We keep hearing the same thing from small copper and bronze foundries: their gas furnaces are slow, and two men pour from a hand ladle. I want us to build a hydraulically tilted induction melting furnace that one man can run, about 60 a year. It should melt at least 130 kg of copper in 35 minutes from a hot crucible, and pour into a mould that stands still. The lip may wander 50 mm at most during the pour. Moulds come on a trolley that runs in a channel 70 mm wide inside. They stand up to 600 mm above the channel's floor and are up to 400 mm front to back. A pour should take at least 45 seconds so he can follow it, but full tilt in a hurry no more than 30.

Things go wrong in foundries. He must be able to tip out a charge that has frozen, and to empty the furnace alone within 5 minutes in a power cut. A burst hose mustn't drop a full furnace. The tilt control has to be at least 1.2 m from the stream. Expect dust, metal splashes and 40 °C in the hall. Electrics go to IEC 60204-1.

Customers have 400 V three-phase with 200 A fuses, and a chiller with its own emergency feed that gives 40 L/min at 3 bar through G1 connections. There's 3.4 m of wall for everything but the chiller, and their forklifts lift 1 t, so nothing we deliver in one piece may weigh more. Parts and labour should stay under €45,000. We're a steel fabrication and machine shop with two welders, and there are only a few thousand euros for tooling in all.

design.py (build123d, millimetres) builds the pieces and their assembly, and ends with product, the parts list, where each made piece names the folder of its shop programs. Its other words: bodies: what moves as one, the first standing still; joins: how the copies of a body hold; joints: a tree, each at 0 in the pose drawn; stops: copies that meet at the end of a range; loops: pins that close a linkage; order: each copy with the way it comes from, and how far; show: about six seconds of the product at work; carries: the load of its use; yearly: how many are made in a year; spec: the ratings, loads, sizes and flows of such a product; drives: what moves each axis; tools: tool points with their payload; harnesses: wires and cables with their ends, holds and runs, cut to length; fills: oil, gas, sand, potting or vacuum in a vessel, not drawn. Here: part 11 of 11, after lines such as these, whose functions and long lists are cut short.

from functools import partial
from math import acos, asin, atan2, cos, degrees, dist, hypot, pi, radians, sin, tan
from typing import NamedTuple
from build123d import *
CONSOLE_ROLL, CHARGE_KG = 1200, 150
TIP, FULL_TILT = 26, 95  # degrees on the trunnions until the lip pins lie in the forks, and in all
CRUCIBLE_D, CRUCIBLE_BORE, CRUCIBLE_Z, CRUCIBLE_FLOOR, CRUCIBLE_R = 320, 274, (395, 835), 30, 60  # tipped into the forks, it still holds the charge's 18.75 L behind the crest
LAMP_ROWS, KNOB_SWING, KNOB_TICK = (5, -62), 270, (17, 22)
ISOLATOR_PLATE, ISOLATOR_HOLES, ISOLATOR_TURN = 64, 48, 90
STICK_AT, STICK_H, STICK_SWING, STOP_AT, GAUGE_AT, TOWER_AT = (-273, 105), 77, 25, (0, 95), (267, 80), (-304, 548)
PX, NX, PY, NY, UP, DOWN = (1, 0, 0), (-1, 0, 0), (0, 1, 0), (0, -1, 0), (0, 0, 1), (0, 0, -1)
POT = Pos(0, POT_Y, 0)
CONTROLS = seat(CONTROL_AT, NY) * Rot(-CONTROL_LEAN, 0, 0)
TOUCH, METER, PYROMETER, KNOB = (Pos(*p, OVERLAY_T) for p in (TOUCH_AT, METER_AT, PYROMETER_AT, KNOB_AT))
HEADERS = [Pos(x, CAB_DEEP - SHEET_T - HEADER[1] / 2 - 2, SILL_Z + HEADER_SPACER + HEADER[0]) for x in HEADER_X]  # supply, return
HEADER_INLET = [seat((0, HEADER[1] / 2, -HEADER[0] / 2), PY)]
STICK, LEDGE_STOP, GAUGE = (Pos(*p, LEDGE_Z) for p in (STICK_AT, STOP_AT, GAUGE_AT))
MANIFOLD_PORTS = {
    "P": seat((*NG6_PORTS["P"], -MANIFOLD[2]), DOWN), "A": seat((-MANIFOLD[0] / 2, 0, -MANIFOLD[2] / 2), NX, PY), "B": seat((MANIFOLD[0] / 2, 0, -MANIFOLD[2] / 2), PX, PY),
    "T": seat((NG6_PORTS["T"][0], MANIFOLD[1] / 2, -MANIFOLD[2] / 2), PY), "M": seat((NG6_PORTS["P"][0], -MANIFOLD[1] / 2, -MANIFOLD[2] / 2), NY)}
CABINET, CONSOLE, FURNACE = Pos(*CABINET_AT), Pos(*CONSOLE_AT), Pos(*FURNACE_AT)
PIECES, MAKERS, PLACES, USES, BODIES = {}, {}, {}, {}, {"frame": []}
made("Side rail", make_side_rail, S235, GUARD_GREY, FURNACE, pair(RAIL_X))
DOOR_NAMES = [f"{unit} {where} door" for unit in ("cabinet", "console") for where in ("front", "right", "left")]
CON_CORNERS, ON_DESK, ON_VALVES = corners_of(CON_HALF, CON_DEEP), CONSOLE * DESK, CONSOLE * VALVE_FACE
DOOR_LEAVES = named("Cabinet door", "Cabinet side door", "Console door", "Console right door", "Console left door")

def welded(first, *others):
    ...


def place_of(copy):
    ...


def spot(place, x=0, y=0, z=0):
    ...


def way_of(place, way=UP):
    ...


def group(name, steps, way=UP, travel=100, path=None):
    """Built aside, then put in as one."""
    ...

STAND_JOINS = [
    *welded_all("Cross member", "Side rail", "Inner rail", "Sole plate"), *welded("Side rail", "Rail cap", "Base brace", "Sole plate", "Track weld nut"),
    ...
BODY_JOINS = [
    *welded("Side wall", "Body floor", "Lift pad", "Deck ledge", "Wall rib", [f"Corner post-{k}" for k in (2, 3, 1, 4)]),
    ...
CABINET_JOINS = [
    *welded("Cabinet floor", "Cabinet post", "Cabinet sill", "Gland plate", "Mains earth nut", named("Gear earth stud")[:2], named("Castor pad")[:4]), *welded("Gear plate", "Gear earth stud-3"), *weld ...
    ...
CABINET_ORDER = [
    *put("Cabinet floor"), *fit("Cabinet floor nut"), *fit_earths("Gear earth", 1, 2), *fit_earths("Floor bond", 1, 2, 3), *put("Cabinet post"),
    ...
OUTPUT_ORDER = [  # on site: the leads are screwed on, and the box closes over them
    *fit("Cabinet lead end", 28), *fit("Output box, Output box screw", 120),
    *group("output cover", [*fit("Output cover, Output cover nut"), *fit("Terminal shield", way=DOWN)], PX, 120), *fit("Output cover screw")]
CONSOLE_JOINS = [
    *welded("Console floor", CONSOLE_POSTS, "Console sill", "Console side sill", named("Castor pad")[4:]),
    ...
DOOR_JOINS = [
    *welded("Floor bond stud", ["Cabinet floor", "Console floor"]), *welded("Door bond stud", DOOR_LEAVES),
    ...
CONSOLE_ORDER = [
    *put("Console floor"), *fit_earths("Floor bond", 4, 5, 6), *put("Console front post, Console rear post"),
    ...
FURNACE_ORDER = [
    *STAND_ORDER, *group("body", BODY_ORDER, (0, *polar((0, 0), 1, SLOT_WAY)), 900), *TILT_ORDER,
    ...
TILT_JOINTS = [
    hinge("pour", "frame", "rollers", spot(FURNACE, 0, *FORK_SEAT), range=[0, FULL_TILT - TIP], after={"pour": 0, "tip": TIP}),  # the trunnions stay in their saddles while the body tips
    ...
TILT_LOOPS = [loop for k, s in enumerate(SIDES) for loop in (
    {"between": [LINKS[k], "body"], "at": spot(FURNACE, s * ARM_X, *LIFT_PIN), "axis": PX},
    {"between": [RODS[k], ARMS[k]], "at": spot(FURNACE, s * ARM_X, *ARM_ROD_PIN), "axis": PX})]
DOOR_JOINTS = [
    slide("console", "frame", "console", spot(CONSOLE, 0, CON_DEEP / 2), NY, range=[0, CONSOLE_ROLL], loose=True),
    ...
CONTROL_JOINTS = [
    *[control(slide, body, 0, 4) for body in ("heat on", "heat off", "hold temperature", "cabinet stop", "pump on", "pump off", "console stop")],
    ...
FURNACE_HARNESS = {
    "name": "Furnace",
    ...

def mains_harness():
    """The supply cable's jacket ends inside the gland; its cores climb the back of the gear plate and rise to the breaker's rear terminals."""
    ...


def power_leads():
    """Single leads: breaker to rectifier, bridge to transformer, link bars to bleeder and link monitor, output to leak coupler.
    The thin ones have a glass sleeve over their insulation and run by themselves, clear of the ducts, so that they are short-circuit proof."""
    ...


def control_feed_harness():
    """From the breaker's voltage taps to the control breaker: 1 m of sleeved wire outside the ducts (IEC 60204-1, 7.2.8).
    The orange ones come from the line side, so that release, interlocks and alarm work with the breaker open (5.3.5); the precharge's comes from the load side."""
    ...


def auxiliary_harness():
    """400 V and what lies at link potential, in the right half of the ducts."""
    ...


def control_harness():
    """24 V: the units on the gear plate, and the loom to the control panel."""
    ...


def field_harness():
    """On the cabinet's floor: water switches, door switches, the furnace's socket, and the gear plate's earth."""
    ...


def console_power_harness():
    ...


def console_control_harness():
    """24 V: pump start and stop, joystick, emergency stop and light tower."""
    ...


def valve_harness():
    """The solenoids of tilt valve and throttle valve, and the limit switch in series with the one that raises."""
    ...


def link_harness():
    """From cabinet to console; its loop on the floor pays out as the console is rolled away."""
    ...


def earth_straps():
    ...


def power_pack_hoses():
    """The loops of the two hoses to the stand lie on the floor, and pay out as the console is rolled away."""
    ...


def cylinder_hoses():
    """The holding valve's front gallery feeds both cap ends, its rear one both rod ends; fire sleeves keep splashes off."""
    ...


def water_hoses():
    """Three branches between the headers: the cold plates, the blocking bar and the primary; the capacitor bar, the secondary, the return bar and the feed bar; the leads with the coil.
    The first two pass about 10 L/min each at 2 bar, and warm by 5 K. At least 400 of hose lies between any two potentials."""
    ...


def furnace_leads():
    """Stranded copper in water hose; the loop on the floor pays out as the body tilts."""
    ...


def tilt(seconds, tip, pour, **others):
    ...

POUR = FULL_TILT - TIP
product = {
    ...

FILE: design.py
    "pieces": PIECES,
    "bodies": BODIES,
    "joins": STAND_JOINS + welded("Valve pedestal", "Side rail-1") + BODY_JOINS + CABINET_JOINS + CONSOLE_JOINS + DOOR_JOINS,
    "joints": TILT_JOINTS + DOOR_JOINTS + CONTROL_JOINTS,
    "loops": TILT_LOOPS,
    "stops": [{"joint": "tip", "at": 0, "between": ["Skid-1", "Buffer-1"]}, {"joint": "tip", "at": TIP, "between": ["Lip roller-1", "Fork-1"]},
              {"joint": "pour", "at": 0, "between": ["Trunnion roller-1", "Saddle-1"]},
              *[{"joint": name, "at": 0, "between": [DOOR_LEAVES[k], f"Door bumper-{k + 1}"]} for k, name in enumerate(DOOR_NAMES)]],
    # The cylinders' lever is 279 to 325 while the body tips, 426 where the load is greatest (41 degrees, 24 bar) and 97 at full tilt, where the emptied body needs 47 bar.
    # Greatest loads a side, with a frozen charge at full tilt (60 bar): cylinder 11.7 kN, arm pivot 12.6 kN, link 3.2 kN, lip pin 6 kN.
    #   Stresses in MPa: arm 27, pivot pins 100, lift pin 40, lip pin 60, neck of the S355 pivot cheek 180 at most; bushes 15; a rod buckles at 57 kN.
    #   Lip pins and trunnions bear within 40 degrees of the floors of their open seats at every tilt, so they can't climb out.
    # Both cylinders work both stages, though each stage names one; rated (60 bar) and peak (the relief valve's 80 bar) hold for the mean lever of 280,
    #   and speed for rapid travel; the brake is the overcentre valve
    "drives": [{"joint": "tip", "by": ["Cylinder barrel-1", "Cylinder rod-1"], "rated": 6600, "peak": 8800, "speed": 5, "brake": True},
               {"joint": "pour", "by": ["Cylinder barrel-2", "Cylinder rod-2"], "rated": 6600, "peak": 8800, "speed": 5, "brake": True},
               {"joint": "pump", "by": ["Pump motor-1", "Motor shaft-1"], "rated": 7.4, "peak": 17, "speed": 8520, "brake": False},
               {"joint": "fan", "by": ["Fan frame-1", "Fan rotor-1"], "rated": 0.02, "peak": 0.04, "speed": 18000, "brake": False}],
    "tools": [{"on": "Crucible-1", "at": spot(FURNACE * POT, z=sum(CRUCIBLE_Z) / 2), "payload_kg": CHARGE_KG}],
    "carries": [{"on": ["Crucible-1"], "newtons": 10 * CHARGE_KG}],
    "fills": [{"in": "Tank wrap-1", "of": "mineral oil", "litres": 40}],
    # Supplies
    #   Cabinet: 3 x 400 V, 168 A, by a 4 x 95 mm2 cable through the M75 gland to the 250 A breaker, whose rear terminals are shrouded (Mains).
    #   Heating: breaker, three 95 mm2 leads (Phase), half-controlled rectifier, 540 V link bars, IGBT bridge, two flexible leads (Bridge; one passes the current transformer),
    #   Match: the graphite crucible's wall is thicker than the current's depth, so the coil takes full power whether it is empty, charged or full of melt.
    #   Link: 390 uF are charged from the breaker's load side through contactor, 100 ohm and the firing module's diode; the thyristors are then gated fully, as a switch.
    #     The 4.7 kohm bleeder takes the link under 60 V in 4.1 s; a clear cover stands before its bars.
    #   Auxiliary: from the breaker's line side (Control feed), the C6 control breaker feeds the 24 V 5 A supply, so that panel, tower and horn outlast a trip.
    #   24 V (3 A): PLC, touch panel, meters, lamps, fan, leak monitor, limiter, water switches and light tower; through the safety relay, control board, firing module and breaker's release (Control).
    #   Console: 3 x 400 V, 16 A plug, 4 x 2.5 mm2 cord, isolator, motor breaker, contactor, 4 x 1.5 mm2 to the 1.1 kW motor (2.6 A); 24 V 2.5 A supply (Console power). It tilts with the cabinet dead.
    #   Earth: mains bolt; 50 mm2 to the gear plate; 16 mm2 from the cabinet to the furnace's stand and shell (Furnace), and on to the tail hood; the console by its cord and a stud on the starter plate;
    #     a 6 mm2 strap to each door, to the output panel and to the desk plate, which carries the isolator.
    # Inputs and outputs
    #   Both emergency stops and the three door switches, in two channels: safety relay, which takes the supply from gate drivers and thyristors, and opens the breaker by its undervoltage release.
    #     A third contact of each emergency stop drops pump and tilt valve. The PLC, the leak monitor and the temperature limiter each have a contact in the release's circuit too.
    #   Joystick: the tilt valve's solenoids (24 V, 1.25 A each), the limit switch in series with the one that raises (Console control, Valves).
    #     Its first step pours at 1.2 L/min (66 s, 0.43 L of melt a second at most, which the spout holds); its second step also opens the throttle valve's bypass (0.75 A), for travel at 6 L/min.
    #   Water pressure, each branch's flow and temperature (Field), leak monitor, buttons, temperature controller, link monitor and the board's READY: PLC inputs.
    #   Board's ENABLE, precharge contactor, firing module, lamps and horn: PLC outputs; 12 x 0.5 mm2 to the console (Link). Touch panel: RS-485.
    #   Leak monitor: it puts DC on the unearthed coil circuit through the coupler's choke (Leak coupling), and measures what comes back by melt and earthed probe.
    #   The two elements of the thermocouple: M12 socket (Furnace, Field), then temperature controller and limiter. Power knob, current transformer, ammeter and gate drivers: control board.
    # Oil and water
    #   Oil, 6 L/min: strainer, pump, check valve, manifold, relief valve at 80 bar, two-speed throttle valve, tilt valve, Raise and Lower hose, overcentre valve, cylinders; back by the return filter and over the baffle.
    #     In a power cut the tilt valve is latched by hand, and the hand pump feeds the manifold: 100 double strokes of 100 N (24 bar) empty the furnace.
    #   Water, 3 to 6 bar, from a chiller that stands apart and has the emergency feed, at the two G1 ports in the cabinet's rear: supply header with pressure switch, three branches, a flow switch on each, return header.
    "harnesses": [*cylinder_hoses(), FURNACE_HARNESS, mains_harness(), *power_leads(), control_feed_harness(), auxiliary_harness(), control_harness(), field_harness(),
                  console_power_harness(), console_control_harness(), valve_harness(), link_harness(), *earth_straps(),
                  *power_pack_hoses(), *water_hoses(), *furnace_leads()],
    "order": [{"put": FURNACE_ORDER[0]["put"]}, *FURNACE_ORDER[1:], *group("cabinet", CABINET_ORDER, NY, CONSOLE_ROLL), *OUTPUT_ORDER, *group("console", CONSOLE_ORDER, NY, CONSOLE_ROLL)],
    "show": [{"move": {"breaker": 36, "isolator": ISOLATOR_TURN, "power knob": KNOB_SWING / 2, "fan": 720}, "seconds": 0.4}, tilt(0.2, 0, 0, joystick=STICK_SWING),
             tilt(1, TIP, 0, pump=720), tilt(2, TIP, POUR, pump=2160), tilt(0.5, TIP, POUR, joystick=-STICK_SWING, pump=2520),
             tilt(1.5, TIP, 0, pump=3600), tilt(0.8, 0, 0, pump=4320), tilt(0.2, 0, 0, joystick=0)],
    "spec": {"size": [3000, None, 1670], "grams": 1230000, "volts": 400, "watts": 110000,
             "mates": [["Manifold-1", "NG6 subplate"], ["Bell housing-1", "IEC 90 B5 bell"], ["Pump motor-1", "IEC 90 B5 motor"],
                       *[[f"Water header-{k + 1}", "G1 port", spot(CABINET * header * HEADER_INLET[0]), PY] for k, header in enumerate(HEADERS)],
                       ["Manifold-1", "G3/8 port", spot(ON_VALVES * MANIFOLD_PORTS["A"]), NX],
                       ["Desk top-1", "22 hole", spot(CONSOLE * LEDGE_STOP), UP],
                       ["Control plate-1", "cutout 48", spot(CABINET * CONTROLS * PYROMETER), way_of(CONTROLS)]],
             "flows": [{"of": "water", "bar": 6, "bore": bore, **{end: spot(place_of(f"{name}-{k}"), z=z) for end, k in zip(("in", "out"), numbers)}}
                       for name, numbers, z, bore in (("Coil union", (1, 2), 30, 10), ("Cold plate elbow", (2, 1), 0, 6), ("Cold plate elbow", (4, 3), 0, 6))],
             "loads": [{"in": "Induction coil-1", "bar": 9}, {"in": "Manifold-1", "bar": 80}, {"in": "Cylinder barrel-1", "bar": 80}]},
}
